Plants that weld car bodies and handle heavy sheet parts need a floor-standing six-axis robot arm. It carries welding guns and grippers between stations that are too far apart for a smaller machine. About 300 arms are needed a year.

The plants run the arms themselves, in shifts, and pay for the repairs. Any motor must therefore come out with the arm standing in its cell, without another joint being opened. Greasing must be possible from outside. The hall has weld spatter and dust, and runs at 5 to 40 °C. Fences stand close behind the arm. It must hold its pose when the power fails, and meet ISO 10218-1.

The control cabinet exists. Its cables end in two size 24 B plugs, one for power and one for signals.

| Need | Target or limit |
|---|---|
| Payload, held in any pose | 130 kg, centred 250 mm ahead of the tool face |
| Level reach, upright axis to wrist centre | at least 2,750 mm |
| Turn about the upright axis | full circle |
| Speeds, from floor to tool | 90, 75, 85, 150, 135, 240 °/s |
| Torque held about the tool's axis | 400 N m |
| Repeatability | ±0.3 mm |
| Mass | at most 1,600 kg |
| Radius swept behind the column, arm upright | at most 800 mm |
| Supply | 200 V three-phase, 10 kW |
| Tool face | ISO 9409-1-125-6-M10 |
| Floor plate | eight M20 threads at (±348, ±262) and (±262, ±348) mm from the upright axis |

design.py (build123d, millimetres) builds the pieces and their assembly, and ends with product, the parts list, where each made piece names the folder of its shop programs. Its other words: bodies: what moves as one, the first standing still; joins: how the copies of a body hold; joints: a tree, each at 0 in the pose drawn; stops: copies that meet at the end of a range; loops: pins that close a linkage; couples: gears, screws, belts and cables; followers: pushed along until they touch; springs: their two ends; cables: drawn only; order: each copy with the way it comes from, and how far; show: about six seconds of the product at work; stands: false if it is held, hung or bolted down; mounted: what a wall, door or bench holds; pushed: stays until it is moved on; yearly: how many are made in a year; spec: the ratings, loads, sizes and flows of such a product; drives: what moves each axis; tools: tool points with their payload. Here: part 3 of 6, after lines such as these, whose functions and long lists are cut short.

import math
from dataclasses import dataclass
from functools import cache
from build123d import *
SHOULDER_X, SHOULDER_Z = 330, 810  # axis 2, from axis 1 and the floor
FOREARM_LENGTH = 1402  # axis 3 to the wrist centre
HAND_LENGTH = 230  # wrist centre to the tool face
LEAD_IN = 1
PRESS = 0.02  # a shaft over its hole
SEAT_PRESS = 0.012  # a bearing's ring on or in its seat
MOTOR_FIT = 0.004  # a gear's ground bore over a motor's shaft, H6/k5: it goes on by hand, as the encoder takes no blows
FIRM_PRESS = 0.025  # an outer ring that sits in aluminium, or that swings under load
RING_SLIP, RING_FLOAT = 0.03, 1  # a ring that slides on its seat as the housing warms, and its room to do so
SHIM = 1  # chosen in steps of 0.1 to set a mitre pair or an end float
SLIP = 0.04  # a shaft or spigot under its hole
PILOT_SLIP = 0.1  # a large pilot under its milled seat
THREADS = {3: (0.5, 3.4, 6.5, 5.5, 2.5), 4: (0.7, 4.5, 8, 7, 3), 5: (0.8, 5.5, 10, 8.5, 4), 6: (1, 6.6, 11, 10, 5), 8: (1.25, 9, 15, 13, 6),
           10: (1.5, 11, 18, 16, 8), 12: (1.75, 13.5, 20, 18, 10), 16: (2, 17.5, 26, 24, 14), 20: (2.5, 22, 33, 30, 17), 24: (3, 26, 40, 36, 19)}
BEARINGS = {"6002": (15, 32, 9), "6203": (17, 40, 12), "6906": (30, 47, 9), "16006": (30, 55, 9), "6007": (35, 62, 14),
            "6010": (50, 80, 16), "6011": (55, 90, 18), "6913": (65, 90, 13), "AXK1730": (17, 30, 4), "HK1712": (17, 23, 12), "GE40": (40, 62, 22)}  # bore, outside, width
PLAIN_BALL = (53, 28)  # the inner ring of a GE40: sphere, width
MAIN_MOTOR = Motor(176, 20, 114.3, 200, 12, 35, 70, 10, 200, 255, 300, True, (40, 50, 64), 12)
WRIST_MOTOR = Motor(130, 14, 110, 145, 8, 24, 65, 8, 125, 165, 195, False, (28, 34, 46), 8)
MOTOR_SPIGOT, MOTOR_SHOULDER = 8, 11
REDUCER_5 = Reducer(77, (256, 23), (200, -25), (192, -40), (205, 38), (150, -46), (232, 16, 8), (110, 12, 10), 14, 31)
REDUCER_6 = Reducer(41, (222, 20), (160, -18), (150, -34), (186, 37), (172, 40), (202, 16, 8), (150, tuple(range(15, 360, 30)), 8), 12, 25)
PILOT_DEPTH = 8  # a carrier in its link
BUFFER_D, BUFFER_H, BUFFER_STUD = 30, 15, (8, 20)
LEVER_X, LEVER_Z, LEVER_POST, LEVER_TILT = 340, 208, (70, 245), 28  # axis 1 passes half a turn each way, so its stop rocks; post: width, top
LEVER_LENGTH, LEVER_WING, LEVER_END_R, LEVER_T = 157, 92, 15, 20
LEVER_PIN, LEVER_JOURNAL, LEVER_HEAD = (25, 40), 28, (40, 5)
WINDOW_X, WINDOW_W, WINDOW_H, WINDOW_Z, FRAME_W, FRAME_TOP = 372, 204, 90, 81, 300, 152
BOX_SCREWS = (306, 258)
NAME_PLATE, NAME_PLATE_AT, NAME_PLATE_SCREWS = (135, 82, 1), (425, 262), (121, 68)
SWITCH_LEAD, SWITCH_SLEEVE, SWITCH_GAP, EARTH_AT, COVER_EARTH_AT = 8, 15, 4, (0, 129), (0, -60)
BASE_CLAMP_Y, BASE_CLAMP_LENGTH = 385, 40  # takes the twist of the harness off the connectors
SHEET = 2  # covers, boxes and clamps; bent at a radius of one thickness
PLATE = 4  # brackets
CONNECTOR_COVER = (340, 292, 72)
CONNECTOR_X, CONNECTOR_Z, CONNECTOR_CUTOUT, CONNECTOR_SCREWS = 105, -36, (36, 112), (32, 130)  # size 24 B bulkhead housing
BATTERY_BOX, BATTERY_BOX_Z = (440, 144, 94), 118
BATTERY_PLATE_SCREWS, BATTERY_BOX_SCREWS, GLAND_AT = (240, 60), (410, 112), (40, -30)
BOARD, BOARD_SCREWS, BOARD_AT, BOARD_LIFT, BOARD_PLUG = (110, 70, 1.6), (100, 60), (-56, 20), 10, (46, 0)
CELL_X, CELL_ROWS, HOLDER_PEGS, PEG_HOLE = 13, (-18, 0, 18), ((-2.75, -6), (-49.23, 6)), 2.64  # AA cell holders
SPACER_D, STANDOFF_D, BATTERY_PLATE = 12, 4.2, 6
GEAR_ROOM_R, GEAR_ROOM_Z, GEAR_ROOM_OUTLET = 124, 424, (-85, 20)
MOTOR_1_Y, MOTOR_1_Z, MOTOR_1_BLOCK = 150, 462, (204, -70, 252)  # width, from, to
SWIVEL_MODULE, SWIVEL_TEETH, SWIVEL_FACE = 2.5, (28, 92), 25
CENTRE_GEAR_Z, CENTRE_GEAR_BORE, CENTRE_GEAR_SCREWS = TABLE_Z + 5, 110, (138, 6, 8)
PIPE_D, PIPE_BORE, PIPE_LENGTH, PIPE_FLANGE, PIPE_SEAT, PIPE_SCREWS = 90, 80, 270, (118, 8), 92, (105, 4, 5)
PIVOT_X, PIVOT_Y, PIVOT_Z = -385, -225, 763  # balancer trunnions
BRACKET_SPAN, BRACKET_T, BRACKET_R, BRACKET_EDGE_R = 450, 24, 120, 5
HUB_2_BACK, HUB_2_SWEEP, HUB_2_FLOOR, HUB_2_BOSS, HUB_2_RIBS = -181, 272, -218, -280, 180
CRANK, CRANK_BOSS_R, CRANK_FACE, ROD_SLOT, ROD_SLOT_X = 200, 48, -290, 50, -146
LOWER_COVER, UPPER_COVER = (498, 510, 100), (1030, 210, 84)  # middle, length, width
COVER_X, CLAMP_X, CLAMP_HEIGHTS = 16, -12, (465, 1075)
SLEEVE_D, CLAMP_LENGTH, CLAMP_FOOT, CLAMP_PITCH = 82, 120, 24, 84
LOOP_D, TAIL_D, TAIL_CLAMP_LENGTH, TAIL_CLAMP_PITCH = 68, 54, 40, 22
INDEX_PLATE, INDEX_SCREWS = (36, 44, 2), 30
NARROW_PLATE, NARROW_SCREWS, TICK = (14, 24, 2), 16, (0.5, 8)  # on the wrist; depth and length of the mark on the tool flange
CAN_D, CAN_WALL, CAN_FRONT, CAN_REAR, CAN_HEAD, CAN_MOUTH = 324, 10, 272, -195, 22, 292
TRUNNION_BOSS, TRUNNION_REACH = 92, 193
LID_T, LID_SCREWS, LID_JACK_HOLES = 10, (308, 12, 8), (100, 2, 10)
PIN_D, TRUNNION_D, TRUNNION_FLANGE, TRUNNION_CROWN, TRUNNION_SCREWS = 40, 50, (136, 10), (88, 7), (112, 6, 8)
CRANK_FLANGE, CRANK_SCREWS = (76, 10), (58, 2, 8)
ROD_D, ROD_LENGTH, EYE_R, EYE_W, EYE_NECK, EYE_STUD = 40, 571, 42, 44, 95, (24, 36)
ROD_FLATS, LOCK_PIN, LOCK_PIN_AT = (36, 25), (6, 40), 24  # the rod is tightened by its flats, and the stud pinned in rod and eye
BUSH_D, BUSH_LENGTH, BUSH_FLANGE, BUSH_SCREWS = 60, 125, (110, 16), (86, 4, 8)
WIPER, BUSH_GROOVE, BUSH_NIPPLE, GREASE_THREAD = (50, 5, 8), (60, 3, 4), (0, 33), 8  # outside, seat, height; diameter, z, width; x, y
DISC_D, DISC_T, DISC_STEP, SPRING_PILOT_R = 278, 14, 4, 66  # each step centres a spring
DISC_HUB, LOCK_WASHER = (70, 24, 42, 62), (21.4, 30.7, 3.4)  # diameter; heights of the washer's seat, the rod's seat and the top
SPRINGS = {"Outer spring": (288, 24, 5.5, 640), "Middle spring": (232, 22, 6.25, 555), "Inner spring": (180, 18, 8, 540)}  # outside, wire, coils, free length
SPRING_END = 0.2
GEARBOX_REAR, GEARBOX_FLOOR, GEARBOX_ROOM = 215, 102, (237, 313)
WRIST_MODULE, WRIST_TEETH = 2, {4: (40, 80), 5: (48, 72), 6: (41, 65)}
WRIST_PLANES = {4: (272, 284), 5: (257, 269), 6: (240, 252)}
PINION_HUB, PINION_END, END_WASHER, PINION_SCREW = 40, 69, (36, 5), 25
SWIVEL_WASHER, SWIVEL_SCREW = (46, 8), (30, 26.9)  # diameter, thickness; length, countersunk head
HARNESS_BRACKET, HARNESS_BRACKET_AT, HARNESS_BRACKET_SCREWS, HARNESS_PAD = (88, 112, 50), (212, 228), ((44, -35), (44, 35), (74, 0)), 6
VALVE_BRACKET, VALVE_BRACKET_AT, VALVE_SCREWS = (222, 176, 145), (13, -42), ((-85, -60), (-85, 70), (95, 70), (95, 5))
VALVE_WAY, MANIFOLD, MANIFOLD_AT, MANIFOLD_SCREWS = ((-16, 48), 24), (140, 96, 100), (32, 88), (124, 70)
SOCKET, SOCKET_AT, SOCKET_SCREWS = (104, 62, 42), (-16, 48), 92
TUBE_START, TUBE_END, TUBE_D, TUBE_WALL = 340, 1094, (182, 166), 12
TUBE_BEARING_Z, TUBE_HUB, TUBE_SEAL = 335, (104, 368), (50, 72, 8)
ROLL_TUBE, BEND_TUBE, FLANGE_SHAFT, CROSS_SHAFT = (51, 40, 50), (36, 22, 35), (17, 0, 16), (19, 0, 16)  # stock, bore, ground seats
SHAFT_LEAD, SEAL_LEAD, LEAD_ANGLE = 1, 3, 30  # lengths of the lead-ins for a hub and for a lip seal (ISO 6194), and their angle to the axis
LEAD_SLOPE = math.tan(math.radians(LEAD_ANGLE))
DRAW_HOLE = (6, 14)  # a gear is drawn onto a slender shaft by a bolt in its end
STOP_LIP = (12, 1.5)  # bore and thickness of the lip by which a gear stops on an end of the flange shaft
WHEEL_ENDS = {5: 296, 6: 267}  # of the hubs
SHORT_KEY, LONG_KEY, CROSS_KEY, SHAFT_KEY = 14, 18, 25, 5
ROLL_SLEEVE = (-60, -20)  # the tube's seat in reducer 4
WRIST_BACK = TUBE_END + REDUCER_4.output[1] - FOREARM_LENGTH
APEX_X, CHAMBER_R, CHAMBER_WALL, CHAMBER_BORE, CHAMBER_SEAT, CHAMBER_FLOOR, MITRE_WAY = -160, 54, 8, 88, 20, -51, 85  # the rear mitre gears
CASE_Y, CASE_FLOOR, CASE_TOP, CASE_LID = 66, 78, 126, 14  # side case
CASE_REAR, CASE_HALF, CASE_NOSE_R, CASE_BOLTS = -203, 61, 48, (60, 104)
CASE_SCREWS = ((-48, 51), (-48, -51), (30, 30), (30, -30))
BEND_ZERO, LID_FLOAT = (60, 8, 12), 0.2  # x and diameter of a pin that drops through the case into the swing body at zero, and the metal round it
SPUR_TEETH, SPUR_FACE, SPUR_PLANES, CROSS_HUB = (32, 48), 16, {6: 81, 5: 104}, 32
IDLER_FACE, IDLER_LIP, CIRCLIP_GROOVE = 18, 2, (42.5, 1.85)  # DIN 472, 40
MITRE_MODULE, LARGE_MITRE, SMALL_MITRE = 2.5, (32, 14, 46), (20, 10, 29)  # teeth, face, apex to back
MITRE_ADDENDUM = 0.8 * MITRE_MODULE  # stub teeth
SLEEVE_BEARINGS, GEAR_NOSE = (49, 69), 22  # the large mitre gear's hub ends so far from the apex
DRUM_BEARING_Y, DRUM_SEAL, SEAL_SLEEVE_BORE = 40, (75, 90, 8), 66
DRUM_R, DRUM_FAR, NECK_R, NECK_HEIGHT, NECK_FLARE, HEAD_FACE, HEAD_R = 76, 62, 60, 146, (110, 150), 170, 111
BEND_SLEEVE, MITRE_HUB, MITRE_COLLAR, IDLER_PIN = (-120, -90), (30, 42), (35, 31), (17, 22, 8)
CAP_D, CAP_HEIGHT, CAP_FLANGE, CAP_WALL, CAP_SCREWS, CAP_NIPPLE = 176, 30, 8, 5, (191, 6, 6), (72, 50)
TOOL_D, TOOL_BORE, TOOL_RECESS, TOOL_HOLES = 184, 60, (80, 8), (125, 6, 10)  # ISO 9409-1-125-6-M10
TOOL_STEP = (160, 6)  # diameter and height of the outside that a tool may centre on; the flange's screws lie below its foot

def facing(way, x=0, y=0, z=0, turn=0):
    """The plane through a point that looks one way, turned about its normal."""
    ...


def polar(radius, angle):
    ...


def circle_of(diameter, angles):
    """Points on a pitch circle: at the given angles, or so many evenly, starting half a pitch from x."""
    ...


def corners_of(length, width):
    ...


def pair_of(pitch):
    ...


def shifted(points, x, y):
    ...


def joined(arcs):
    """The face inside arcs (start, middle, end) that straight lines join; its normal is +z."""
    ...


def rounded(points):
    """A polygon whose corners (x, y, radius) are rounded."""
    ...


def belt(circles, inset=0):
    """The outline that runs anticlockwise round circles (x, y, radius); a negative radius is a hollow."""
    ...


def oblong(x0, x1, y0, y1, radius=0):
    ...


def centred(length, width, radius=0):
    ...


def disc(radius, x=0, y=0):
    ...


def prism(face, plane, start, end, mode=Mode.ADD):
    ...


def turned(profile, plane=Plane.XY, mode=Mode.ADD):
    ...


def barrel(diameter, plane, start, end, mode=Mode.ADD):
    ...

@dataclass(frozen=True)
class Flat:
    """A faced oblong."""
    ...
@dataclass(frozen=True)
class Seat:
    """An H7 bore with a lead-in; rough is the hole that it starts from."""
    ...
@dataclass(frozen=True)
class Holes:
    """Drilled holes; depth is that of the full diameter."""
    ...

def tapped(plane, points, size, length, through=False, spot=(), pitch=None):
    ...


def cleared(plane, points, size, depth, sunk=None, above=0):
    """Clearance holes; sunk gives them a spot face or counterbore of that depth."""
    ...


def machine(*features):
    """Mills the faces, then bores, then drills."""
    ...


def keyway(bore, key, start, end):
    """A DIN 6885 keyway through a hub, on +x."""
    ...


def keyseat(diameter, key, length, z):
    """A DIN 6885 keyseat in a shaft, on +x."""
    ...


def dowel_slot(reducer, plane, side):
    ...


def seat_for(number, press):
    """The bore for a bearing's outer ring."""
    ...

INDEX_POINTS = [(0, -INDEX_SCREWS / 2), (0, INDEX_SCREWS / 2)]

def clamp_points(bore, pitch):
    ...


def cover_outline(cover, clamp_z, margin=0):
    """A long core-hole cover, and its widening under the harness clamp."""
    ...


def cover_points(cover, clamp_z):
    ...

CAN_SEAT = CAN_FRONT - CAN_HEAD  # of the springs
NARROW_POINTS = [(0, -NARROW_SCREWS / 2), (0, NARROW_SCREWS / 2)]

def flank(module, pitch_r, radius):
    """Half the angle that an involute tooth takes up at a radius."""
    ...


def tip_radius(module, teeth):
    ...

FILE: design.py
def spur_teeth(module, teeth, start, end):
    pitch_r = module * teeth / 2
    root_r, half_pitch = pitch_r - 1.25 * module, math.pi / teeth
    radii = [root_r, pitch_r, pitch_r + 1.2 * module]
    flanks = [tuple(Vector(*polar(r, math.degrees(2 * k * half_pitch + side * flank(module, pitch_r, r)))) for r in radii[::-side]) for k in range(teeth) for side in (-1, 1)]
    prism(Face(disc(pitch_r + 2 * module).outer_wire(), [joined(flanks).outer_wire()]), Plane.XY, start, end, Mode.SUBTRACT)


def mitre_point(teeth, across, height):
    """A point at the heel of a mitre gear whose apex is the origin; height is taken from the pitch cone."""
    r = MITRE_MODULE * teeth / 2
    return Vector(r + height / math.sqrt(2), across, r - height / math.sqrt(2))


def mitre_flank(teeth):
    """Root, pitch point and tip of one side of a gap on +x, from the spur gear on the back cone."""
    cone = MITRE_MODULE * teeth / math.sqrt(2)
    radii = [cone + MITRE_MODULE * h for h in (-1, 0, 1.1)]
    angles = [math.pi * MITRE_MODULE / 2 / cone - flank(MITRE_MODULE, cone, r) for r in radii]
    return [(r * math.sin(a), r * math.cos(a) - cone) for r, a in zip(radii, angles)]


def mitre_toe(mitre):
    """How large the teeth are at their inner end, as a fraction of their size at the heel."""
    return 1 - mitre[1] * math.sqrt(2) / (MITRE_MODULE * mitre[0])


def mitre_teeth(mitre):
    teeth = mitre[0]

    def section(size):
        left, right = ([mitre_point(teeth, side * u, v) * size for u, v in mitre_flank(teeth)] for side in (-1, 1))
        return Wire([Edge.make_three_point_arc(*left), Edge.make_line(left[2], right[2]), Edge.make_three_point_arc(*right[::-1]), Edge.make_line(right[0], left[0])])
    gap = Solid.make_loft([section(mitre_toe(mitre) - 0.02), section(1.02)], ruled=True)
    add([Rot(0, 0, 360 * (k + 0.5) / teeth) * gap for k in range(teeth)], mode=Mode.SUBTRACT)


def mitre_front(mitre):
    return math.ceil(mitre_point(mitre[0], 0, -1.6 * MITRE_MODULE).Z * mitre_toe(mitre))


def mitre_profile(mitre, bore, hub, nose=()):
    """Front, face cone and back cone; hub goes on from the back. The front is dished, or flat round a nose (diameter, z)."""
    (teeth, _, back), toe, front = mitre, mitre_toe(mitre), mitre_front(mitre)
    tip, r = mitre_point(teeth, 0, MITRE_ADDENDUM), MITRE_MODULE * teeth / 2
    start = [(bore / 2, nose[1], 0.3), (nose[0] / 2, nose[1], 0.5), (nose[0] / 2, tip.Z * toe)] if nose else [(bore / 2, front, 0.5), (2 * r * toe - front, front)]
    return [*start, (tip.X * toe, tip.Z * toe), (tip.X, tip.Z), (2 * r - back, back), *hub]


@dataclass(frozen=True)
class Blank:
    """A turned piece: its section (radius, z, chamfer), and what is cut into it afterwards."""
    profile: list
    spur: tuple = ()  # module, teeth, from, to
    mitre: tuple = ()
    keyway: tuple = ()  # bore, width
    keyseats: tuple = ()  # diameter, length, z
    holes: tuple = ()
    groove: tuple = ()  # in the bore: diameter, z, width


def finished(blank):
    """Turns a blank, then cuts its teeth, keyways and holes."""
    low, high = min(p[1] for p in blank.profile), max(p[1] for p in blank.profile)
    turned(blank.profile)
    if blank.groove:
        diameter, z, width = blank.groove
        barrel(diameter, Plane.XY, z, z + width, Mode.SUBTRACT)
    if blank.spur:
        spur_teeth(*blank.spur)
    if blank.mitre:
        mitre_teeth(blank.mitre)
    if blank.keyway:
        keyway(*blank.keyway, low, high)
    for diameter, length, z in blank.keyseats:
        keyseat(diameter, SHAFT_KEY, length, z)
    if blank.holes:
        machine(*blank.holes)


def pinion_blank(motor, module, teeth, start, end, hub, nose):
    """Its origin is on the motor's flange. It is keyed, and a screw in the shaft's end clamps it to the shoulder; nose goes on from the teeth to the bore."""
    tip, bore = tip_radius(module, teeth), (motor.shaft + MOTOR_FIT) / 2
    return Blank([(bore, MOTOR_SHOULDER, 0.5), (hub / 2, MOTOR_SHOULDER, 0.5), (hub / 2, start), (tip, start, 0.5), (tip, end, 1), *nose, (bore, nose[-1][1] if nose else end, 0.5)], (module, teeth, start, end), keyway=(motor.shaft, motor.key))


def wheel_blank(teeth, face, bore, hub, length, inside=None):
    """inside: the section from the bore's far end back to the toothed end, if the bore is stepped."""
    tip = tip_radius(WRIST_MODULE, teeth)
    return Blank([(tip, 0, 0.5), (tip, face, 0.5), (hub / 2, face), (hub / 2, length, 0.5), (bore / 2, length, 0.5), *(inside or [(bore / 2, 0, 0.5)])], (WRIST_MODULE, teeth, 0, face), keyway=(bore, SHAFT_KEY))


SWIVEL_PINION_START = MOTOR_1_Z - CENTRE_GEAR_Z - SWIVEL_FACE - 1
SWIVEL_PINION_END, SWIVEL_WASHER_Z = SWIVEL_PINION_START + SWIVEL_FACE + 2, MAIN_MOTOR.shaft_length + 1
SWIVEL_PINION = pinion_blank(MAIN_MOTOR, SWIVEL_MODULE, SWIVEL_TEETH[0], SWIVEL_PINION_START, SWIVEL_PINION_END, MAIN_MOTOR.shaft + 20, [((SWIVEL_WASHER[0] + 1) / 2, SWIVEL_PINION_END, 0.5), ((SWIVEL_WASHER[0] + 1) / 2, SWIVEL_WASHER_Z)])
WRIST_PINIONS = {axis: pinion_blank(WRIST_MOTOR, WRIST_MODULE, WRIST_TEETH[axis][0], start - GEARBOX_REAR, end - GEARBOX_REAR, PINION_HUB,
                                    [(PINION_HUB / 2, end - GEARBOX_REAR), (PINION_HUB / 2, PINION_END, 0.5)] if end - GEARBOX_REAR < PINION_END else []) for axis, (start, end) in WRIST_PLANES.items()}
CENTRE_GEAR_R = tip_radius(SWIVEL_MODULE, SWIVEL_TEETH[1])
CENTRE_GEAR = Blank([(CENTRE_GEAR_BORE / 2, 0, 1), (CENTRE_GEAR_R, 0, 1), (CENTRE_GEAR_R, SWIVEL_FACE, 1), (CENTRE_GEAR_BORE / 2, SWIVEL_FACE, 1)], (SWIVEL_MODULE, SWIVEL_TEETH[1], 0, SWIVEL_FACE),
                    holes=(cleared(facing("+z", z=SWIVEL_FACE), circle_of(*CENTRE_GEAR_SCREWS[:2]), CENTRE_GEAR_SCREWS[2], SWIVEL_FACE),))

# The three wheels at the rear of the forearm. Each stops on a face of its shaft; those on the tubes are fitted warm.
# The wrist's bearing locates the bend tube, whose rear bearing floats in the roll wheel; a thrust bearing at each end of the bend tube locates the flange shaft.
WHEEL_FACES = {axis: end - start for axis, (start, end) in WRIST_PLANES.items()}
THRUST_D, THRUST_W = BEARINGS["AXK1730"][1:]
LIP_BORE = THRUST_D + 1  # round a thrust bearing
BEND_TUBE_START = WHEEL_ENDS[6] + SHIM + THRUST_W
ROLL_LIP = WHEEL_ENDS[5] + BEARINGS["6007"][2] + RING_FLOAT
ROLL_TUBE_START, ROLL_LIP_R, ROLL_SEAT_R = ROLL_LIP + 2, ROLL_TUBE[1] / 2 + 1, seat_for("6007", -RING_SLIP) / 2
ROLL_WHEEL_R = tip_radius(WRIST_MODULE, WRIST_TEETH[4][1])
ROLL_WHEEL = Blank([(r, z - WRIST_PLANES[4][0], *edge) for r, z, *edge in (
    (ROLL_SEAT_R, WRIST_PLANES[4][0], 1), (ROLL_WHEEL_R, WRIST_PLANES[4][0], 0.5), (ROLL_WHEEL_R, WRIST_PLANES[4][1], 0.5), (ROLL_SEAT_R + 5, WRIST_PLANES[4][1]), (ROLL_SEAT_R + 5, ROLL_LIP + 6, 1), (ROLL_TUBE[2] / 2 + 5, ROLL_LIP + 6),
    (ROLL_TUBE[2] / 2 + 5, TUBE_BEARING_Z, 0.5), (ROLL_TUBE[2] / 2, TUBE_BEARING_Z, 0.5), (ROLL_TUBE[2] / 2, ROLL_TUBE_START), (ROLL_LIP_R, ROLL_TUBE_START), (ROLL_LIP_R, ROLL_LIP), (ROLL_SEAT_R, ROLL_LIP))],
    (WRIST_MODULE, WRIST_TEETH[4][1], 0, WHEEL_FACES[4]), keyway=(ROLL_TUBE[2], SHAFT_KEY))
BEND_LIP = BEND_TUBE_START - WRIST_PLANES[5][0]
BEND_WHEEL = wheel_blank(WRIST_TEETH[5][1], WHEEL_FACES[5], BEND_TUBE[2], 48, WHEEL_ENDS[5] - WRIST_PLANES[5][0], [(BEND_TUBE[2] / 2, BEND_LIP), (LIP_BORE / 2, BEND_LIP), (LIP_BORE / 2, 0, 0.5)])
FLANGE_HUB = WHEEL_ENDS[6] - WRIST_PLANES[6][0]
FLANGE_WHEEL = wheel_blank(WRIST_TEETH[6][1], WHEEL_FACES[6], FLANGE_SHAFT[2], THRUST_D, FLANGE_HUB, [(FLANGE_SHAFT[2] / 2, STOP_LIP[1]), (STOP_LIP[0] / 2, STOP_LIP[1]), (STOP_LIP[0] / 2, 0, 0.5)])

# the two spur trains in the side case
SLEEVE_D_IN, SLEEVE_D_OUT, SLEEVE_END = CROSS_SHAFT[0] + 1, BEARINGS["6906"][0], SPUR_PLANES[6] + SPUR_FACE
SLEEVE_GEAR = wheel_blank(SPUR_TEETH[0], SPUR_FACE, SLEEVE_D_OUT, 40, SLEEVE_END - CASE_FLOOR)

CROSS_SEAT, CROSS_R = (SLEEVE_END + 1, CASE_TOP - SHIM), tip_radius(WRIST_MODULE, SPUR_TEETH[0])
CROSS_GEAR = Blank([(CROSS_SHAFT[2] / 2, CROSS_SEAT[0], 0.3), (CROSS_HUB / 2, CROSS_SEAT[0], 0.5), (CROSS_HUB / 2, SPUR_PLANES[5]), (CROSS_R, SPUR_PLANES[5], 0.5), (CROSS_R, SPUR_PLANES[5] + SPUR_FACE, 0.5), (CROSS_HUB / 2, SPUR_PLANES[5] + SPUR_FACE),
                    (CROSS_HUB / 2, CROSS_SEAT[1], 0.5), (CROSS_SHAFT[2] / 2, CROSS_SEAT[1], 0.3)], (WRIST_MODULE, SPUR_TEETH[0], SPUR_PLANES[5], SPUR_PLANES[5] + SPUR_FACE), keyway=(CROSS_SHAFT[2], SHAFT_KEY))
IDLER_R, IDLER_BORE_R, IDLER_SEAT = tip_radius(WRIST_MODULE, SPUR_TEETH[1]), seat_for("6203", SEAT_PRESS) / 2, IDLER_FACE - IDLER_LIP
IDLER_CLIP = IDLER_SEAT - BEARINGS["6203"][2] - CIRCLIP_GROOVE[1]
IDLER = Blank([(IDLER_BORE_R, 0, 0.5), (IDLER_R, 0, 0.5), (IDLER_R, IDLER_FACE, 0.5), (BEARINGS["6203"][1] / 2 - 2.5, IDLER_FACE, 0.5), (BEARINGS["6203"][1] / 2 - 2.5, IDLER_SEAT), (IDLER_BORE_R, IDLER_SEAT)],
              (WRIST_MODULE, SPUR_TEETH[1], 0, IDLER_FACE), groove=(CIRCLIP_GROOVE[0], IDLER_CLIP, CIRCLIP_GROOVE[1]))

# mitre gears; the apex is the origin. A shim ring behind each sets its depth in the mesh.
LARGE_SEAT = APEX_X - WRIST_BACK - PILOT_DEPTH - BEARINGS["6011"][2]
LARGE_END, LARGE_LIP, LARGE_SEAT_R = LARGE_SEAT + BEARINGS["6011"][2], MITRE_HUB[1] + SHIM + THRUST_W, (BEARINGS["6011"][0] + PRESS) / 2
GEAR_BACK, SMALL_SEAT_R, SLEEVE_SEAT_R = -CHAMBER_FLOOR - SHIM, (MITRE_HUB[0] + SEAT_PRESS) / 2, (SLEEVE_D_OUT + SEAT_PRESS) / 2
LARGE_MITRE_PINION = Blank(mitre_profile(LARGE_MITRE, LIP_BORE, [(32, LARGE_MITRE[2]), (32, LARGE_SEAT - SHIM), (LARGE_SEAT_R, LARGE_SEAT - SHIM), (LARGE_SEAT_R, LARGE_END, 0.5), (BEND_TUBE[2] / 2, LARGE_END, 0.5), (BEND_TUBE[2] / 2, LARGE_LIP), (LIP_BORE / 2, LARGE_LIP)]),
                           mitre=LARGE_MITRE, keyway=(BEND_TUBE[2], SHAFT_KEY))
LARGE_MITRE_GEAR = Blank(mitre_profile(LARGE_MITRE, CROSS_SHAFT[2], [(CROSS_HUB / 2, LARGE_MITRE[2]), (CROSS_HUB / 2, GEAR_BACK, 0.5), (CROSS_SHAFT[2] / 2, GEAR_BACK, 0.3)], (CROSS_HUB, GEAR_NOSE)),
                         mitre=(LARGE_MITRE[0], LARGE_MITRE[1] + 4, LARGE_MITRE[2]), keyway=(CROSS_SHAFT[2], SHAFT_KEY))  # the gaps run out through the flat front
SMALL_LIP = mitre_front(SMALL_MITRE) + STOP_LIP[1]
SMALL_MITRE_PINION = Blank(mitre_profile(SMALL_MITRE, STOP_LIP[0], [(MITRE_COLLAR[0] / 2, SMALL_MITRE[2]), (MITRE_COLLAR[0] / 2, MITRE_COLLAR[1]), (SMALL_SEAT_R, MITRE_COLLAR[1]), (SMALL_SEAT_R, MITRE_HUB[1], 0.5),
                                                                    (FLANGE_SHAFT[2] / 2, MITRE_HUB[1], 0.5), (FLANGE_SHAFT[2] / 2, SMALL_LIP), (STOP_LIP[0] / 2, SMALL_LIP)]),
                           mitre=SMALL_MITRE, keyway=(FLANGE_SHAFT[2], SHAFT_KEY))
MITRE_SLEEVE = Blank(mitre_profile(SMALL_MITRE, SLEEVE_D_IN, [(MITRE_COLLAR[0] / 2, SMALL_MITRE[2]), (MITRE_COLLAR[0] / 2, SLEEVE_BEARINGS[0] - SHIM), (SLEEVE_SEAT_R, SLEEVE_BEARINGS[0] - SHIM), (SLEEVE_SEAT_R, SLEEVE_END, 0.5), (SLEEVE_D_IN / 2, SLEEVE_END, 0.5)]),
                     mitre=SMALL_MITRE, keyseats=((SLEEVE_D_OUT, SHORT_KEY, SLEEVE_END - 9.5),))


# ================================================================ shafts
def draw_hole(side, z):
    return tapped(facing(side, z=z), [(0, 0)], *DRAW_HOLE)


def shaft_blank(shaft, start, end, rear, front, keys, length=SHAFT_LEAD, cups=False, holes=()):
    """Stock whose two ends are ground over the lengths rear and front, each with a lead-in of this length; keys are (length, z)."""
    stock, bore, seat, depth = shaft[0] / 2, shaft[1] / 2, (shaft[2] + PRESS) / 2, length * LEAD_SLOPE
    cup_r, cup = seat_for("HK1712", PRESS) / 2, BEARINGS["HK1712"][2]
    inside = [(cup_r, end, 0.4), (cup_r, end - cup), (bore, end - cup), (bore, start + cup), (cup_r, start + cup), (cup_r, start, 0.4)] if cups else [(bore, end), (bore, start)]
    return Blank([(seat - depth, start), (seat, start + length), (seat, start + rear), (stock, start + rear), (stock, end - front), (seat, end - front), (seat, end - length), (seat - depth, end), *inside],
                 keyseats=tuple((shaft[2], *key) for key in keys), holes=holes)


def cross_shaft(foot, shoulder, key, holes=()):
    """Each gear stops on a shoulder of its body; foot is the section below the lower one."""
    return Blank([(0, foot[0][1]), *foot, (CROSS_SEAT_R, shoulder), (CROSS_SHAFT[0] / 2, shoulder), (CROSS_SHAFT[0] / 2, CROSS_SEAT[0]), (CROSS_SEAT_R, CROSS_SEAT[0]), (CROSS_SEAT_R, CROSS_SEAT[1] - LEAD_IN), (JOURNAL_R, CROSS_SEAT[1]), (JOURNAL_R, CROSS_TOP, 0.5), (0, CROSS_TOP)],
                 keyseats=((CROSS_SHAFT[2], CROSS_KEY, key), (CROSS_SHAFT[2], CROSS_KEY, sum(CROSS_SEAT) / 2)), holes=(draw_hole("+z", CROSS_TOP), *holes))


APEX_Z = FOREARM_LENGTH + APEX_X
ROLL_TUBE_END, BEND_TUBE_END, FLANGE_SHAFT_END = TUBE_END + ROLL_SLEEVE[1], APEX_Z - LARGE_LIP, APEX_Z - SMALL_LIP
FLANGE_SHAFT_START = WRIST_PLANES[6][0] + STOP_LIP[1]
CROSS_TOP, CROSS_FOOT = CASE_TOP + BEARINGS["6002"][2], CHAMBER_FLOOR - BEARINGS["6002"][2]
CROSS_SEAT_R, JOURNAL_R = (CROSS_SHAFT[2] + PRESS) / 2, (BEARINGS["6002"][0] + SEAT_PRESS) / 2
# the tube seal goes over the roll tube's longer lead-in, with the keyseat taped over
ROLL_DRIVE = shaft_blank(ROLL_TUBE, ROLL_TUBE_START, ROLL_TUBE_END, TUBE_HUB[1] - ROLL_TUBE_START, ROLL_SLEEVE[1] - ROLL_SLEEVE[0] + 2, [(LONG_KEY, ROLL_TUBE_START + 12.5), (LONG_KEY, ROLL_TUBE_END - 15)], length=SEAL_LEAD)
BEND_DRIVE = shaft_blank(BEND_TUBE, BEND_TUBE_START, BEND_TUBE_END, ROLL_LIP - RING_FLOAT - BEND_TUBE_START, LARGE_END - LARGE_LIP + 2, [(LONG_KEY, BEND_TUBE_START + 13), (LONG_KEY, BEND_TUBE_END - 11)], cups=True)
FLANGE_DRIVE = shaft_blank(FLANGE_SHAFT, FLANGE_SHAFT_START, FLANGE_SHAFT_END, FLANGE_HUB - STOP_LIP[1], MITRE_HUB[1] - SMALL_LIP, [(LONG_KEY, FLANGE_SHAFT_START + 13.5), (LONG_KEY, FLANGE_SHAFT_END - 11)], holes=(draw_hole("-z", FLANGE_SHAFT_START),))
REAR_SHAFT = cross_shaft([(JOURNAL_R, CROSS_FOOT + 0.5, 0.5), (JOURNAL_R, -GEAR_BACK), (CROSS_SEAT_R, LEAD_IN - GEAR_BACK)], -GEAR_NOSE, -(GEAR_BACK + GEAR_NOSE) / 2)
CENTRE_SHAFT = cross_shaft([(CROSS_SEAT_R, BEND_SLEEVE[0], 0.5)], BEND_SLEEVE[1], sum(BEND_SLEEVE) / 2)
IDLER_COLLAR, IDLER_PIN_R = (SLEEVE_END - IDLER_LIP, SPUR_PLANES[5] + IDLER_LIP), (IDLER_PIN[0] + SEAT_PRESS) / 2
IDLER_NECK, IDLER_TOP = IDLER_COLLAR[1] + IDLER_SEAT, CASE_TOP + IDLER_PIN[2] - 1  # the lid slips over the top
IDLER_AXLE = Blank([(0, CASE_FLOOR - IDLER_PIN[2]), (IDLER_PIN_R, CASE_FLOOR - IDLER_PIN[2], 0.5), (IDLER_PIN_R, IDLER_COLLAR[0]), (IDLER_PIN[1] / 2, IDLER_COLLAR[0]), (IDLER_PIN[1] / 2, IDLER_COLLAR[1]),
                    (IDLER_PIN_R, IDLER_COLLAR[1]), (IDLER_PIN_R, IDLER_NECK), ((IDLER_PIN[0] - RING_SLIP) / 2, IDLER_NECK), ((IDLER_PIN[0] - RING_SLIP) / 2, IDLER_TOP, 0.5), (0, IDLER_TOP)])


# ================================================================ other turned pieces; z = 0 is the face that they seat on
def flange_holes(screws, thickness, sunk=None):
    return cleared(facing("+z", z=thickness), circle_of(*screws[:2]), screws[2], thickness, sunk)


PIPE_SEAT_DEPTH = MOTOR_1_Z - GEAR_ROOM_Z
CABLE_PIPE = Blank([(PIPE_BORE / 2, PIPE_FLANGE[1], 3), (PIPE_FLANGE[0] / 2, PIPE_FLANGE[1], 1), (PIPE_FLANGE[0] / 2, 0, 0.5), ((PIPE_SEAT - SLIP) / 2, 0), ((PIPE_SEAT - SLIP) / 2, 1 - PIPE_SEAT_DEPTH), (PIPE_D / 2, -PIPE_SEAT_DEPTH),
                    (PIPE_D / 2, PIPE_FLANGE[1] - PIPE_LENGTH + 7), (PIPE_D / 2 - 2.5, PIPE_FLANGE[1] - PIPE_LENGTH), (PIPE_BORE / 2, PIPE_FLANGE[1] - PIPE_LENGTH, 1.5)], holes=(flange_holes(PIPE_SCREWS, PIPE_FLANGE[1]),))
BALL_STANDS = (PLAIN_BALL[1] - BEARINGS["GE40"][2]) / 2  # out of its outer ring
PIN_R, TRUNNION_SHOULDER = (PIN_D - PRESS) / 2, TRUNNION_REACH + BALL_STANDS + 0.5 - BRACKET_SPAN / 2
TRUNNION_TIP, TRUNNION_TOP = TRUNNION_SHOULDER - PLAIN_BALL[1] - 1.5, TRUNNION_FLANGE[1] + TRUNNION_CROWN[1]
TRUNNION_PIN = Blank([(0, TRUNNION_TIP), (PIN_R, TRUNNION_TIP, 1), (PIN_R, TRUNNION_SHOULDER), ((TRUNNION_D - SLIP) / 2, TRUNNION_SHOULDER, 0.5), ((TRUNNION_D - SLIP) / 2, 0), (TRUNNION_FLANGE[0] / 2, 0, 0.5), (TRUNNION_FLANGE[0] / 2, TRUNNION_FLANGE[1], 1),
                      (TRUNNION_CROWN[0] / 2, TRUNNION_FLANGE[1]), (TRUNNION_CROWN[0] / 2, TRUNNION_TOP, 2), (0, TRUNNION_TOP)], holes=(flange_holes(TRUNNION_SCREWS, TRUNNION_FLANGE[1]), tapped(facing("+z", z=TRUNNION_TOP), [(0, 0)], 12, 16)))
CRANK_PIN = Blank([(0, CRANK_FACE - HUB_2_BACK + 1), (PIN_R, CRANK_FACE - HUB_2_BACK + 1, 1), (PIN_R, 0), (CRANK_FLANGE[0] / 2, 0, 0.5), (CRANK_FLANGE[0] / 2, CRANK_FLANGE[1], 1), (0, CRANK_FLANGE[1])], holes=(flange_holes(CRANK_SCREWS, CRANK_FLANGE[1]),))
WIPER_Z = BUSH_FLANGE[1] - WIPER[1]
ROD_BUSH = Blank([(ROD_D / 2 + SLIP, WIPER_Z, 0.5), (WIPER[0] / 2, WIPER_Z), (WIPER[0] / 2, BUSH_FLANGE[1], 0.5), (BUSH_FLANGE[0] / 2, BUSH_FLANGE[1], 1), (BUSH_FLANGE[0] / 2, 0, 0.5), ((BUSH_D - SLIP) / 2, 0),
                  ((BUSH_D - SLIP) / 2, BUSH_FLANGE[1] - BUSH_LENGTH, 1), (ROD_D / 2 + SLIP, BUSH_FLANGE[1] - BUSH_LENGTH, 1)],
                 holes=(flange_holes(BUSH_SCREWS, BUSH_FLANGE[1]), tapped(facing("+z", z=BUSH_FLANGE[1]), [BUSH_NIPPLE], 10, GREASE_THREAD, pitch=1)), groove=BUSH_GROOVE)
SPRING_SEATS = {name: DISC_T + k * DISC_STEP for k, name in enumerate(SPRINGS)}
DISC_STEPS = [point for (outside, wire, _, _), z in zip(SPRINGS.values(), SPRING_SEATS.values()) for point in ((outside / 2 - wire - 2, z), (outside / 2 - wire - 2, z + DISC_STEP, 1))]
SPRING_DISC = Blank([(THREADS[20][2] / 2, 0, 0.5), (DISC_D / 2, 0, 1), (DISC_D / 2, DISC_T, 1), *DISC_STEPS, (DISC_HUB[0] / 2, DISC_STEPS[-1][1]), (DISC_HUB[0] / 2, DISC_HUB[3], 1),
                     (ROD_D / 2 + SLIP, DISC_HUB[3], 1), (ROD_D / 2 + SLIP, DISC_HUB[2]), (THREADS[20][1] / 2, DISC_HUB[2]), (THREADS[20][1] / 2, DISC_HUB[1]), (THREADS[20][2] / 2, DISC_HUB[1])])
CAP_CEILING = CAP_HEIGHT - 10
WRIST_CAP = Blank([(0, CAP_CEILING), (CAP_D / 2 - CAP_WALL, CAP_CEILING, 2), (CAP_D / 2 - CAP_WALL, 0, 0.5), (REDUCER_5.nose[0] / 2, 0, 0.5), (REDUCER_5.nose[0] / 2, CAP_FLANGE, 1), (CAP_D / 2, CAP_FLANGE), (CAP_D / 2, CAP_HEIGHT, 3), (0, CAP_HEIGHT)],
                  holes=(flange_holes(CAP_SCREWS, CAP_FLANGE), tapped(facing("+z", z=CAP_HEIGHT), [polar(*CAP_NIPPLE)], 10, CAP_HEIGHT - CAP_CEILING, through=True, pitch=1)))
TOOL_T = HAND_LENGTH - HEAD_FACE - REDUCER_6.output[1]
TOOL_FLANGE = Blank([(TOOL_BORE / 2, 0, 1), (TOOL_D / 2, 0, 1), (TOOL_D / 2, TOOL_T - TOOL_STEP[1], 1.5), (TOOL_STEP[0] / 2, TOOL_T - TOOL_STEP[1]), (TOOL_STEP[0] / 2, TOOL_T, 1), (TOOL_RECESS[0] / 2, TOOL_T, 1), (TOOL_RECESS[0] / 2, TOOL_T - TOOL_RECESS[1]), (TOOL_BORE / 2, TOOL_T - TOOL_RECESS[1], 0.5)],
                    holes=(flange_holes(REDUCER_6.output_bolts, TOOL_T, sunk=TOOL_STEP[1] + REDUCER_6.output_bolts[2] + 0.5), tapped(facing("+z", z=TOOL_T), circle_of(*TOOL_HOLES[:2]), TOOL_HOLES[2], TOOL_T, through=True), Holes(facing("+z", z=TOOL_T), [(TOOL_HOLES[0] / 2, 0)], 10, TOOL_T, True, reamed=True),
                           dowel_slot(REDUCER_6, facing("-z"), -1)))
ROD_PIN_FACE = facing("+y", 0, ROD_D / 2, ROD_LENGTH - LOCK_PIN_AT)
ROD_SPANNER = [Flat(facing(side, x * ROD_FLATS[0] / 2, 0, ROD_LENGTH), ROD_D + 4, 2 * ROD_FLATS[1], (ROD_D - ROD_FLATS[0]) / 2) for side, x in (("+x", 1), ("-x", -1))]
BALANCER_ROD = Blank([(0, 0), (ROD_D / 2, 0), (ROD_D / 2, ROD_LENGTH - SHAFT_LEAD), (ROD_D / 2 - SHAFT_LEAD * LEAD_SLOPE, ROD_LENGTH), (0, ROD_LENGTH)],
                     holes=(Holes(ROD_PIN_FACE, [(0, 0)], LOCK_PIN[0], ROD_D, True), tapped(facing("-z"), [(0, 0)], 20, 44), tapped(facing("+z", z=ROD_LENGTH), [(0, 0)], EYE_STUD[0], EYE_STUD[1] + 5)))
# The pins' holes go through stud, rod and eye together once these are tight; each piece is shown drilled
STUD = Blank([(0, -EYE_STUD[1]), (EYE_STUD[0] / 2, -EYE_STUD[1], 2), (EYE_STUD[0] / 2, EYE_STUD[1], 2), (0, EYE_STUD[1])], holes=(Holes(facing("+y", y=EYE_STUD[0] / 2, turn=90), pair_of(2 * LOCK_PIN_AT), LOCK_PIN[0], EYE_STUD[0], True),))
SINK = (SWIVEL_SCREW[1] - THREADS[MAIN_MOTOR.draw_bolt][1]) / 2
SWIVEL_DISC = Blank([(THREADS[MAIN_MOTOR.draw_bolt][1] / 2, 0), (SWIVEL_WASHER[0] / 2, 0, 0.5), (SWIVEL_WASHER[0] / 2, SWIVEL_WASHER[1], 0.5), (THREADS[MAIN_MOTOR.draw_bolt][1] / 2, SWIVEL_WASHER[1], SINK)])
SEAL_LAND = CASE_Y - DRUM_FAR + DRUM_SEAL[2]
SEAL_SLEEVE = Blank([(SEAL_SLEEVE_BORE / 2, 0, 0.5), (DRUM_SEAL[0] / 2, 0, 0.3), (DRUM_SEAL[0] / 2, SEAL_LAND - 1.5), (DRUM_SEAL[0] / 2 - 0.8, SEAL_LAND), (SEAL_SLEEVE_BORE / 2, SEAL_LAND, 0.3)])
LEVER_NECK = LEVER_T + 2
LEVER_AXLE = Blank([(0, -LEVER_PIN[1]), (LEVER_PIN[0] / 2 + PRESS, -LEVER_PIN[1], 1), (LEVER_PIN[0] / 2 + PRESS, 0), (LEVER_JOURNAL / 2 - 0.2, 0), (LEVER_JOURNAL / 2 - 0.2, LEVER_NECK), (LEVER_HEAD[0] / 2, LEVER_NECK, 0.5),
                    (LEVER_HEAD[0] / 2, LEVER_NECK + LEVER_HEAD[1], 1), (0, LEVER_NECK + LEVER_HEAD[1])])


def make_swivel_pinion():
    with BuildPart() as pinion:
        finished(SWIVEL_PINION)
    return pinion.part


def make_centre_gear():
    with BuildPart() as gear:
        finished(CENTRE_GEAR)
    return gear.part


def make_roll_pinion():
    with BuildPart() as pinion:
        finished(WRIST_PINIONS[4])
    return pinion.part


def make_bend_pinion():
    with BuildPart() as pinion:
        finished(WRIST_PINIONS[5])
    return pinion.part


def make_flange_pinion():
    with BuildPart() as pinion:
        finished(WRIST_PINIONS[6])
    return pinion.part


def make_roll_wheel():
    with BuildPart() as wheel:
        finished(ROLL_WHEEL)
    return wheel.part


def make_bend_wheel():
    with BuildPart() as wheel:
        finished(BEND_WHEEL)
    return wheel.part


def make_flange_wheel():
    with BuildPart() as wheel:
        finished(FLANGE_WHEEL)
    return wheel.part


def make_sleeve_gear():
    with BuildPart() as gear:
        finished(SLEEVE_GEAR)
    return gear.part


def make_cross_gear():
    with BuildPart() as gear:
        finished(CROSS_GEAR)
    return gear.part


def make_idler():
    with BuildPart() as idler:
        finished(IDLER)
    return idler.part


def make_large_mitre_pinion():
    with BuildPart() as pinion:
        finished(LARGE_MITRE_PINION)
    return pinion.part


def make_large_mitre_gear():
    with BuildPart() as gear:
        finished(LARGE_MITRE_GEAR)
    return gear.part


def make_small_mitre_pinion():
    with BuildPart() as pinion:
        finished(SMALL_MITRE_PINION)
    return pinion.part


def make_mitre_sleeve():
    with BuildPart() as sleeve:
        finished(MITRE_SLEEVE)
    return sleeve.part


def make_roll_tube():
    with BuildPart() as tube:
        finished(ROLL_DRIVE)
    return tube.part


def make_bend_tube():
    with BuildPart() as tube:
        finished(BEND_DRIVE)
    return tube.part


def make_flange_shaft():
    with BuildPart() as shaft:
        finished(FLANGE_DRIVE)
    return shaft.part


def make_rear_cross_shaft():
    with BuildPart() as shaft:
        finished(REAR_SHAFT)
    return shaft.part


def make_centre_cross_shaft():
    with BuildPart() as shaft:
        finished(CENTRE_SHAFT)
    return shaft.part


def make_idler_pin():
    with BuildPart() as pin:
        finished(IDLER_AXLE)
    return pin.part


def make_cable_pipe():
    with BuildPart() as pipe:
        finished(CABLE_PIPE)
    return pipe.part


def make_trunnion_pin():
    with BuildPart() as pin:
        finished(TRUNNION_PIN)
    return pin.part


def make_crank_pin():
    with BuildPart() as pin:
        finished(CRANK_PIN)
    return pin.part


def make_rod_bush():
    with BuildPart() as bush:
        finished(ROD_BUSH)
    return bush.part


def make_spring_disc():
    with BuildPart() as plate:
        finished(SPRING_DISC)
    return plate.part


def make_wrist_cap():
    with BuildPart() as cap:
        finished(WRIST_CAP)
    return cap.part


def make_tool_flange():
    with BuildPart() as flange:
        finished(TOOL_FLANGE)
        depth, length = TICK
        prism(rounded([(0, depth - TOOL_D / 2), (-2 * depth, -TOOL_D / 2 - depth), (2 * depth, -TOOL_D / 2 - depth)]), facing("+z", turn=-90), 0, length, Mode.SUBTRACT)
    return flange.part


def make_balancer_rod():
    with BuildPart() as rod:
        finished(BALANCER_ROD)
        machine(*ROD_SPANNER)
    return rod.part


def make_eye_stud():
    with BuildPart() as stud:
        finished(STUD)
    return stud.part


def make_swivel_washer():
    with BuildPart() as washer:
        finished(SWIVEL_DISC)
    return washer.part


def make_seal_sleeve():
    with BuildPart() as sleeve:
        finished(SEAL_SLEEVE)
    return sleeve.part


def make_lever_pin():
    with BuildPart() as pin:
        finished(LEVER_AXLE)
    return pin.part


# ================================================================ milled pieces
EYE_HALF = EYE_STUD[0]


def eye_outline():
    return belt([(0, 0, EYE_R), (-EYE_R - 10, EYE_HALF + 24, -24), (2 - EYE_NECK, EYE_HALF - 2, 2), (2 - EYE_NECK, 2 - EYE_HALF, 2), (-EYE_R - 10, -EYE_HALF - 24, -24)])


def eye_features():
    _, outer, width = BEARINGS["GE40"]
    return {"bearing": Seat(facing("+z", z=EYE_W / 2), seat_for("GE40", FIRM_PRESS), (EYE_W + width) / 2), "way": Seat(facing("+z", z=-width / 2), outer - 6, (EYE_W - width) / 2, lead=0),
            "pin": Holes(facing("+z", z=EYE_W / 2), [(LOCK_PIN_AT - EYE_NECK, 0)], LOCK_PIN[0], EYE_W, True), "stud": tapped(facing("-x", -EYE_NECK), [(0, 0)], EYE_STUD[0], EYE_STUD[1] + 5)}


def make_rod_eye():
    with BuildPart() as eye:
        prism(eye_outline(), Plane.XY, -EYE_W / 2, EYE_W / 2)
        machine(*eye_features().values())
    return eye.part


# the side case and its lid; z lies along axis 5, and the origin is the wrist centre
CASE_AXES = [(APEX_X, 0), (APEX_X / 2, 0), (0, 0)]
CASE_POCKETS = [tip_radius(WRIST_MODULE, SPUR_TEETH[k]) + 2 for k in (0, 1, 0)]
CASE_BOLT_POINTS = [(APEX_X + x, y) for x, y in corners_of(*CASE_BOLTS)]
CASE_BOSSES = [(APEX_X, CHAMBER_BORE - PILOT_SLIP, SLEEVE_BEARINGS[0], CASE_Y, 0.5), (0, SEAL_SLEEVE_BORE + FIRM_PRESS, CASE_Y - SEAL_LAND, CASE_Y, 0),
               (0, BEARINGS["6913"][0] - RING_SLIP, DRUM_BEARING_Y, CASE_Y - SEAL_LAND, 0.5)]  # x, diameter, end, foot, lead-in; the seal sleeve has its own
LID_FACE = facing("+z", z=CASE_TOP + CASE_LID)


def case_outline():
    return belt([(CASE_REAR + 14, 14 - CASE_HALF, 14), (APEX_X / 2 + 10, 30 - CASE_HALF, 30), (0, 0, CASE_NOSE_R), (BEND_ZERO[0], 0, BEND_ZERO[2]), (0, 0, CASE_NOSE_R), (APEX_X / 2 + 10, CASE_HALF - 30, 30), (CASE_REAR + 14, CASE_HALF - 14, 14)])


@cache
def case_features():
    (_, outer, width), seat = BEARINGS["6906"], seat_for("6906", FIRM_PRESS)
    features = {"idler pin": Seat(facing("+z", APEX_X / 2, 0, CASE_FLOOR), IDLER_PIN[0] - PRESS, IDLER_PIN[2], lead=0.5)}
    for name, (x, _, end, *_) in zip(("rear", "centre"), CASE_BOSSES[::2]):
        features |= {f"{name} way": Seat(facing("+z", x, 0, CASE_FLOOR), outer - 5, CASE_FLOOR - SLEEVE_BEARINGS[0] - 4, lead=0),
                     f"{name} upper bearing": Seat(facing("+z", x, 0, CASE_FLOOR), seat, CASE_FLOOR - SLEEVE_BEARINGS[1], outer - 5, 0.5),
                     f"{name} lower bearing": Seat(facing("-z", x, 0, end), seat, SLEEVE_BEARINGS[0] + width - end, lead=0.5)}
    return features | {"bolts": cleared(facing("+z", z=CASE_TOP), CASE_BOLT_POINTS, 8, CASE_TOP - CASE_Y), "lid screws": tapped(facing("+z", z=CASE_TOP), CASE_SCREWS, 5, 14),
                       "zero pin": Holes(facing("+z", z=CASE_TOP), [(BEND_ZERO[0], 0)], BEND_ZERO[1], CASE_TOP - CASE_Y, True, reamed=True)}


def make_side_case():
    with BuildPart() as case:
        prism(case_outline(), Plane.XY, CASE_Y, CASE_TOP)
        for x, diameter, end, foot, lead in CASE_BOSSES:
            turned([(0, end), (diameter / 2, end, lead), (diameter / 2, foot), (0, foot)], facing("+z", x))
        for at, radius in zip(CASE_AXES, CASE_POCKETS):
            prism(disc(radius, *at), Plane.XY, CASE_FLOOR, CASE_TOP, Mode.SUBTRACT)
        machine(*case_features().values())
    return case.part


@cache
def lid_features():
    outer, depth = BEARINGS["6002"][1], BEARINGS["6002"][2] + LID_FLOAT
    features = {"idler pin": Seat(facing("-z", APEX_X / 2, 0, CASE_TOP), IDLER_PIN[0], IDLER_PIN[2], lead=0.5)}
    for name, x in (("rear", APEX_X), ("centre", 0)):
        features |= {f"{name} bearing": Seat(facing("-z", x, 0, CASE_TOP), seat_for("6002", -RING_SLIP), depth, lead=0.5), f"{name} relief": Seat(facing("-z", x, 0, CASE_TOP + depth), outer - 6, 1.5, outer - 6, 0)}
    return features | {"bolts": cleared(LID_FACE, CASE_BOLT_POINTS, 8, CASE_LID), "screws": cleared(LID_FACE, CASE_SCREWS, 5, CASE_LID), "grease": tapped(LID_FACE, [(APEX_X / 4, 0)], 10, CASE_LID, through=True, pitch=1),
                       "zero pin": Holes(LID_FACE, [(BEND_ZERO[0], 0)], BEND_ZERO[1] + 1, CASE_LID, True)}


def make_side_lid():
    with BuildPart() as lid:
        prism(case_outline(), Plane.XY, CASE_TOP, CASE_TOP + CASE_LID)
        machine(*lid_features().values())
    return lid.part


# ================================================================ sheet metal; the flat part lies on z = 0, and holes are (points, diameter)
def pierce(holes, thickness, plane=Plane.XY):
    for points, diameter in holes:
        with BuildSketch(plane) as pattern:
            with Locations(*points):
                Circle(diameter / 2)
        extrude(pattern.sketch, thickness, dir=plane.z_dir, mode=Mode.SUBTRACT)


def wall(plane, length, height, t):
    """A flange bent up at a radius of one thickness; the plane's origin is its outer corner, and x points inward."""
    with BuildSketch() as section:
        with BuildLine():
            RadiusArc((2 * t, 0), (0, 2 * t), 2 * t)
            Polyline((0, 2 * t), (0, height), (t, height), (t, 2 * t))
            RadiusArc((t, 2 * t), (2 * t, t), -t)
            Line((2 * t, t), (2 * t, 0))
        make_face()
    prism(section.face(), Plane(plane.origin, plane.x_dir, plane.x_dir.cross(plane.z_dir)), -length / 2, length / 2)


def tray(length, width, depth):
    """A lid with four walls."""
    inner = length - 4 * SHEET, width - 4 * SHEET
    prism(centred(*inner), Plane.XY, 0, SHEET)
    for x, y, turn, span in ((-length / 2, 0, 0, inner[1]), (length / 2, 0, 180, inner[1]), (0, -width / 2, 90, inner[0]), (0, width / 2, 270, inner[0])):
        wall(facing("+z", x, y, 0, turn), span, depth, SHEET)


CONNECTOR_POINTS = [(-CONNECTOR_X, -CONNECTOR_Z), (CONNECTOR_X, -CONNECTOR_Z)]
CONNECTOR_COVER_HOLES = [([*corners_of(*BOX_SCREWS), COVER_EARTH_AT], THREADS[6][1]), ([p for at in CONNECTOR_POINTS for p in shifted(corners_of(*CONNECTOR_SCREWS), *at)], THREADS[4][1])]
BATTERY_BOX_HOLES = [(corners_of(*BATTERY_BOX_SCREWS), THREADS[6][1])]
BOARD_POINTS = shifted(corners_of(*BOARD_SCREWS), *BOARD_AT)
BATTERY_PLATE_HOLES = [(shifted(corners_of(*BATTERY_PLATE_SCREWS), 0, -BATTERY_PLATE_SCREWS[1] / 2), THREADS[6][1])]
BATTERY_PLATE_TOP = facing("+z", z=BATTERY_PLATE)
BATTERY_PLATE_DRILLED = (tapped(BATTERY_PLATE_TOP, corners_of(*BATTERY_BOX_SCREWS), 6, BATTERY_PLATE, through=True), tapped(BATTERY_PLATE_TOP, [GLAND_AT], 16, BATTERY_PLATE, through=True, pitch=1.5),
                         Holes(BATTERY_PLATE_TOP, BOARD_POINTS, STANDOFF_D, BATTERY_PLATE, True, reamed=True))
NAME_PLATE_HOLES = [(corners_of(*NAME_PLATE_SCREWS), THREADS[4][1])]

INDEX_TICKS, NARROW_TICKS = [(0, 16), (-5, 8), (5, 8)], [(0, 5.5), (-3, 3), (3, 3)]  # place and length, from both edges
# The tapped pair vents the can; two screws in it hold the disc while the balancer is pinned in or out.
# A warning not to drill out the lid's screws is painted on it, a step that is not listed.
LID_HOLES = (flange_holes(LID_SCREWS, LID_T), tapped(facing("+z", z=LID_T), circle_of(*LID_JACK_HOLES[:2]), LID_JACK_HOLES[2], LID_T, through=True))


def make_connector_cover():
    with BuildPart() as cover:
        tray(*CONNECTOR_COVER)
        pierce(CONNECTOR_COVER_HOLES, SHEET)
        for at in CONNECTOR_POINTS:
            prism(centred(*CONNECTOR_CUTOUT, 2), facing("+z", *at), 0, SHEET, Mode.SUBTRACT)
    return cover.part


def make_battery_box():
    with BuildPart() as box:
        tray(*BATTERY_BOX)
        pierce(BATTERY_BOX_HOLES, SHEET)
    return box.part


def make_battery_plate():
    with BuildPart() as plate:
        prism(centred(*BATTERY_BOX[:2], 3), Plane.XY, 0, BATTERY_PLATE)
        pierce(BATTERY_PLATE_HOLES, BATTERY_PLATE)
        machine(*BATTERY_PLATE_DRILLED)
    return plate.part


def make_backup_board():
    with BuildPart() as board:
        prism(centred(*BOARD[:2]), Plane.XY, 0, BOARD[2])
        pierce([(corners_of(*BOARD_SCREWS), 3.2), ([peg for y in CELL_ROWS for peg in shifted(HOLDER_PEGS, CELL_X, y)], PEG_HOLE)], BOARD[2])
    return board.part


def make_name_plate():
    with BuildPart() as plate:
        prism(centred(*NAME_PLATE[:2], 4), Plane.XY, 0, NAME_PLATE[2])
        pierce(NAME_PLATE_HOLES, NAME_PLATE[2])
    return plate.part


def index_plate(size, holes, ticks):
    length, width, t = size
    prism(centred(length, width, 2), Plane.XY, 0, t)
    pierce([holes], t)
    for y, reach in ticks:
        for side in (-1, 1):
            prism(centred(reach, 0.16), facing("+z", side * (length - reach - 2) / 2, y), t - 0.3, t, Mode.SUBTRACT)


def make_index_plate():
    with BuildPart() as plate:
        index_plate(INDEX_PLATE, (INDEX_POINTS, THREADS[4][1]), INDEX_TICKS)
    return plate.part


def make_narrow_plate():
    with BuildPart() as plate:
        index_plate(NARROW_PLATE, (NARROW_POINTS, THREADS[3][1]), NARROW_TICKS)
    return plate.part


def make_end_washer():
    with BuildPart() as washer:
        barrel(END_WASHER[0], Plane.XY, 0, END_WASHER[1])
        pierce([([(0, 0)], THREADS[WRIST_MOTOR.draw_bolt][1])], END_WASHER[1])
    return washer.part


def make_stop_lever():
    """Tilted either way, one wing lies flat on its buffer."""
    heel = LEVER_Z - FRAME_TOP - BUFFER_H
    x, y, _ = Vector(LEVER_WING + BUFFER_D / 2, LEVER_END_R - heel).rotate(Axis.Z, LEVER_TILT)
    waist = (heel + 45, heel + 65, -60)
    with BuildPart() as lever:
        prism(belt([(0, 0, heel), (x, y, LEVER_END_R), waist, (0, LEVER_LENGTH, LEVER_END_R), (-waist[0], *waist[1:]), (-x, y, LEVER_END_R)]), Plane.XY, 0, LEVER_T)
        pierce([([(0, 0)], LEVER_JOURNAL)], LEVER_T)
    return lever.part


def make_balancer_lid():
    with BuildPart() as lid:
        barrel(CAN_D, Plane.XY, 0, LID_T)
        machine(*LID_HOLES)
    return lid.part


def cover_holes(cover, clamp_z):
    return [(cover_points(cover, clamp_z) + shifted(clamp_points(SLEEVE_D, CLAMP_PITCH), CLAMP_X, clamp_z), THREADS[6][1])]


def arm_cover(cover, clamp_z):
    for outline in cover_outline(cover, clamp_z):
        prism(outline, Plane.XY, 0, SHEET)
    pierce(cover_holes(cover, clamp_z), SHEET)


def make_lower_cover():
    with BuildPart() as cover:
        arm_cover(LOWER_COVER, CLAMP_HEIGHTS[0])
    return cover.part


def make_upper_cover():
    with BuildPart() as cover:
        arm_cover(UPPER_COVER, CLAMP_HEIGHTS[1])
    return cover.part


def saddle(bore, length, pitch):
    """A strap over the harness, with a foot on each side."""
    r, toe = bore / 2, bore / 2 + SHEET + CLAMP_FOOT
    with BuildSketch() as arch:
        with Locations((0, r)):
            Circle(r + SHEET)
            Circle(r, mode=Mode.SUBTRACT)
            Rectangle(2 * toe, bore, align=(Align.CENTER, Align.MAX), mode=Mode.SUBTRACT)
    prism(arch.face(), Plane.XZ, -length / 2, length / 2)
    for side in (-1, 1):
        wall(facing("+z", side * r, turn=90 - 90 * side), length, r, SHEET)
        prism(oblong(*sorted((side * (r + 2 * SHEET), side * toe)), -length / 2, length / 2), Plane.XY, 0, SHEET)
    pierce([(clamp_points(bore, pitch), THREADS[6][1])], SHEET)


def make_base_clamp():
    with BuildPart() as clamp:
        saddle(SLEEVE_D, BASE_CLAMP_LENGTH, 0)
    return clamp.part


def make_harness_clamp():
    with BuildPart() as clamp:
        saddle(SLEEVE_D, CLAMP_LENGTH, CLAMP_PITCH)
    return clamp.part


def make_loop_clamp():
    with BuildPart() as clamp:
        saddle(LOOP_D, CLAMP_LENGTH, CLAMP_PITCH)
    return clamp.part


def make_tail_clamp():
    with BuildPart() as clamp:
        saddle(TAIL_D, TAIL_CLAMP_LENGTH, TAIL_CLAMP_PITCH)
    return clamp.part


# the harness bracket's origin is the outer corner of its bend
HARNESS_BRACKET_HOLES = [(HARNESS_BRACKET_SCREWS, THREADS[6][1])]
TAIL_CLAMP_FACE = facing("-x", 0, 0, HARNESS_BRACKET[2] - TAIL_CLAMP_LENGTH / 2)
TAIL_CLAMP_HOLES = cleared(TAIL_CLAMP_FACE, clamp_points(TAIL_D, TAIL_CLAMP_PITCH), 6, PLATE)


def make_harness_bracket():
    length, width, reach = HARNESS_BRACKET
    with BuildPart() as bracket:
        prism(oblong(2 * PLATE, length, -width / 2, width / 2), Plane.XY, 0, PLATE)
        wall(Plane.XY, width, reach, PLATE)
        pierce(HARNESS_BRACKET_HOLES, PLATE)
        machine(TAIL_CLAMP_HOLES)
    return bracket.part


VALVE_BRACKET_HOLES = [(VALVE_SCREWS, THREADS[6][1]), ([VALVE_WAY[0]], VALVE_WAY[1]), (shifted(pair_of(SOCKET_SCREWS), *SOCKET_AT), THREADS[4][1])]
SHELF_FACE = facing("+y", MANIFOLD_AT[0], PLATE - VALVE_BRACKET[1] / 2, MANIFOLD_AT[1])


def make_valve_bracket():
    width, height, shelf = VALVE_BRACKET
    with BuildPart() as bracket:
        prism(oblong(-width / 2, width / 2, 2 * PLATE - height / 2, height / 2), Plane.XY, 0, PLATE)
        wall(facing("+z", 0, -height / 2, 0, 90), width, shelf, PLATE)
        pierce(VALVE_BRACKET_HOLES, PLATE)
        pierce([(corners_of(*MANIFOLD_SCREWS), THREADS[6][1])], PLATE, SHELF_FACE.offset(-PLATE))
    return bracket.part


# ================================================================ springs
ROD_REACH = math.hypot(SHOULDER_X - CRANK - PIVOT_X, SHOULDER_Z - PIVOT_Z)
ROD_START = ROD_REACH - EYE_NECK - ROD_LENGTH
DISC_Z = ROD_START - DISC_HUB[2]
SPRING_LENGTHS = {name: CAN_SEAT - DISC_Z - seat for name, seat in SPRING_SEATS.items()}


def coil(name):
    outside, wire, _, _ = SPRINGS[name]
    top = SPRING_END + SPRING_LENGTHS[name]
    turned([(outside / 2 - wire, SPRING_END), (outside / 2, SPRING_END), (outside / 2, top), (outside / 2 - wire, top)])


def make_outer_spring():
    with BuildPart() as spring:
        coil("Outer spring")
    return spring.part


def make_middle_spring():
    with BuildPart() as spring:
        coil("Middle spring")
    return spring.part
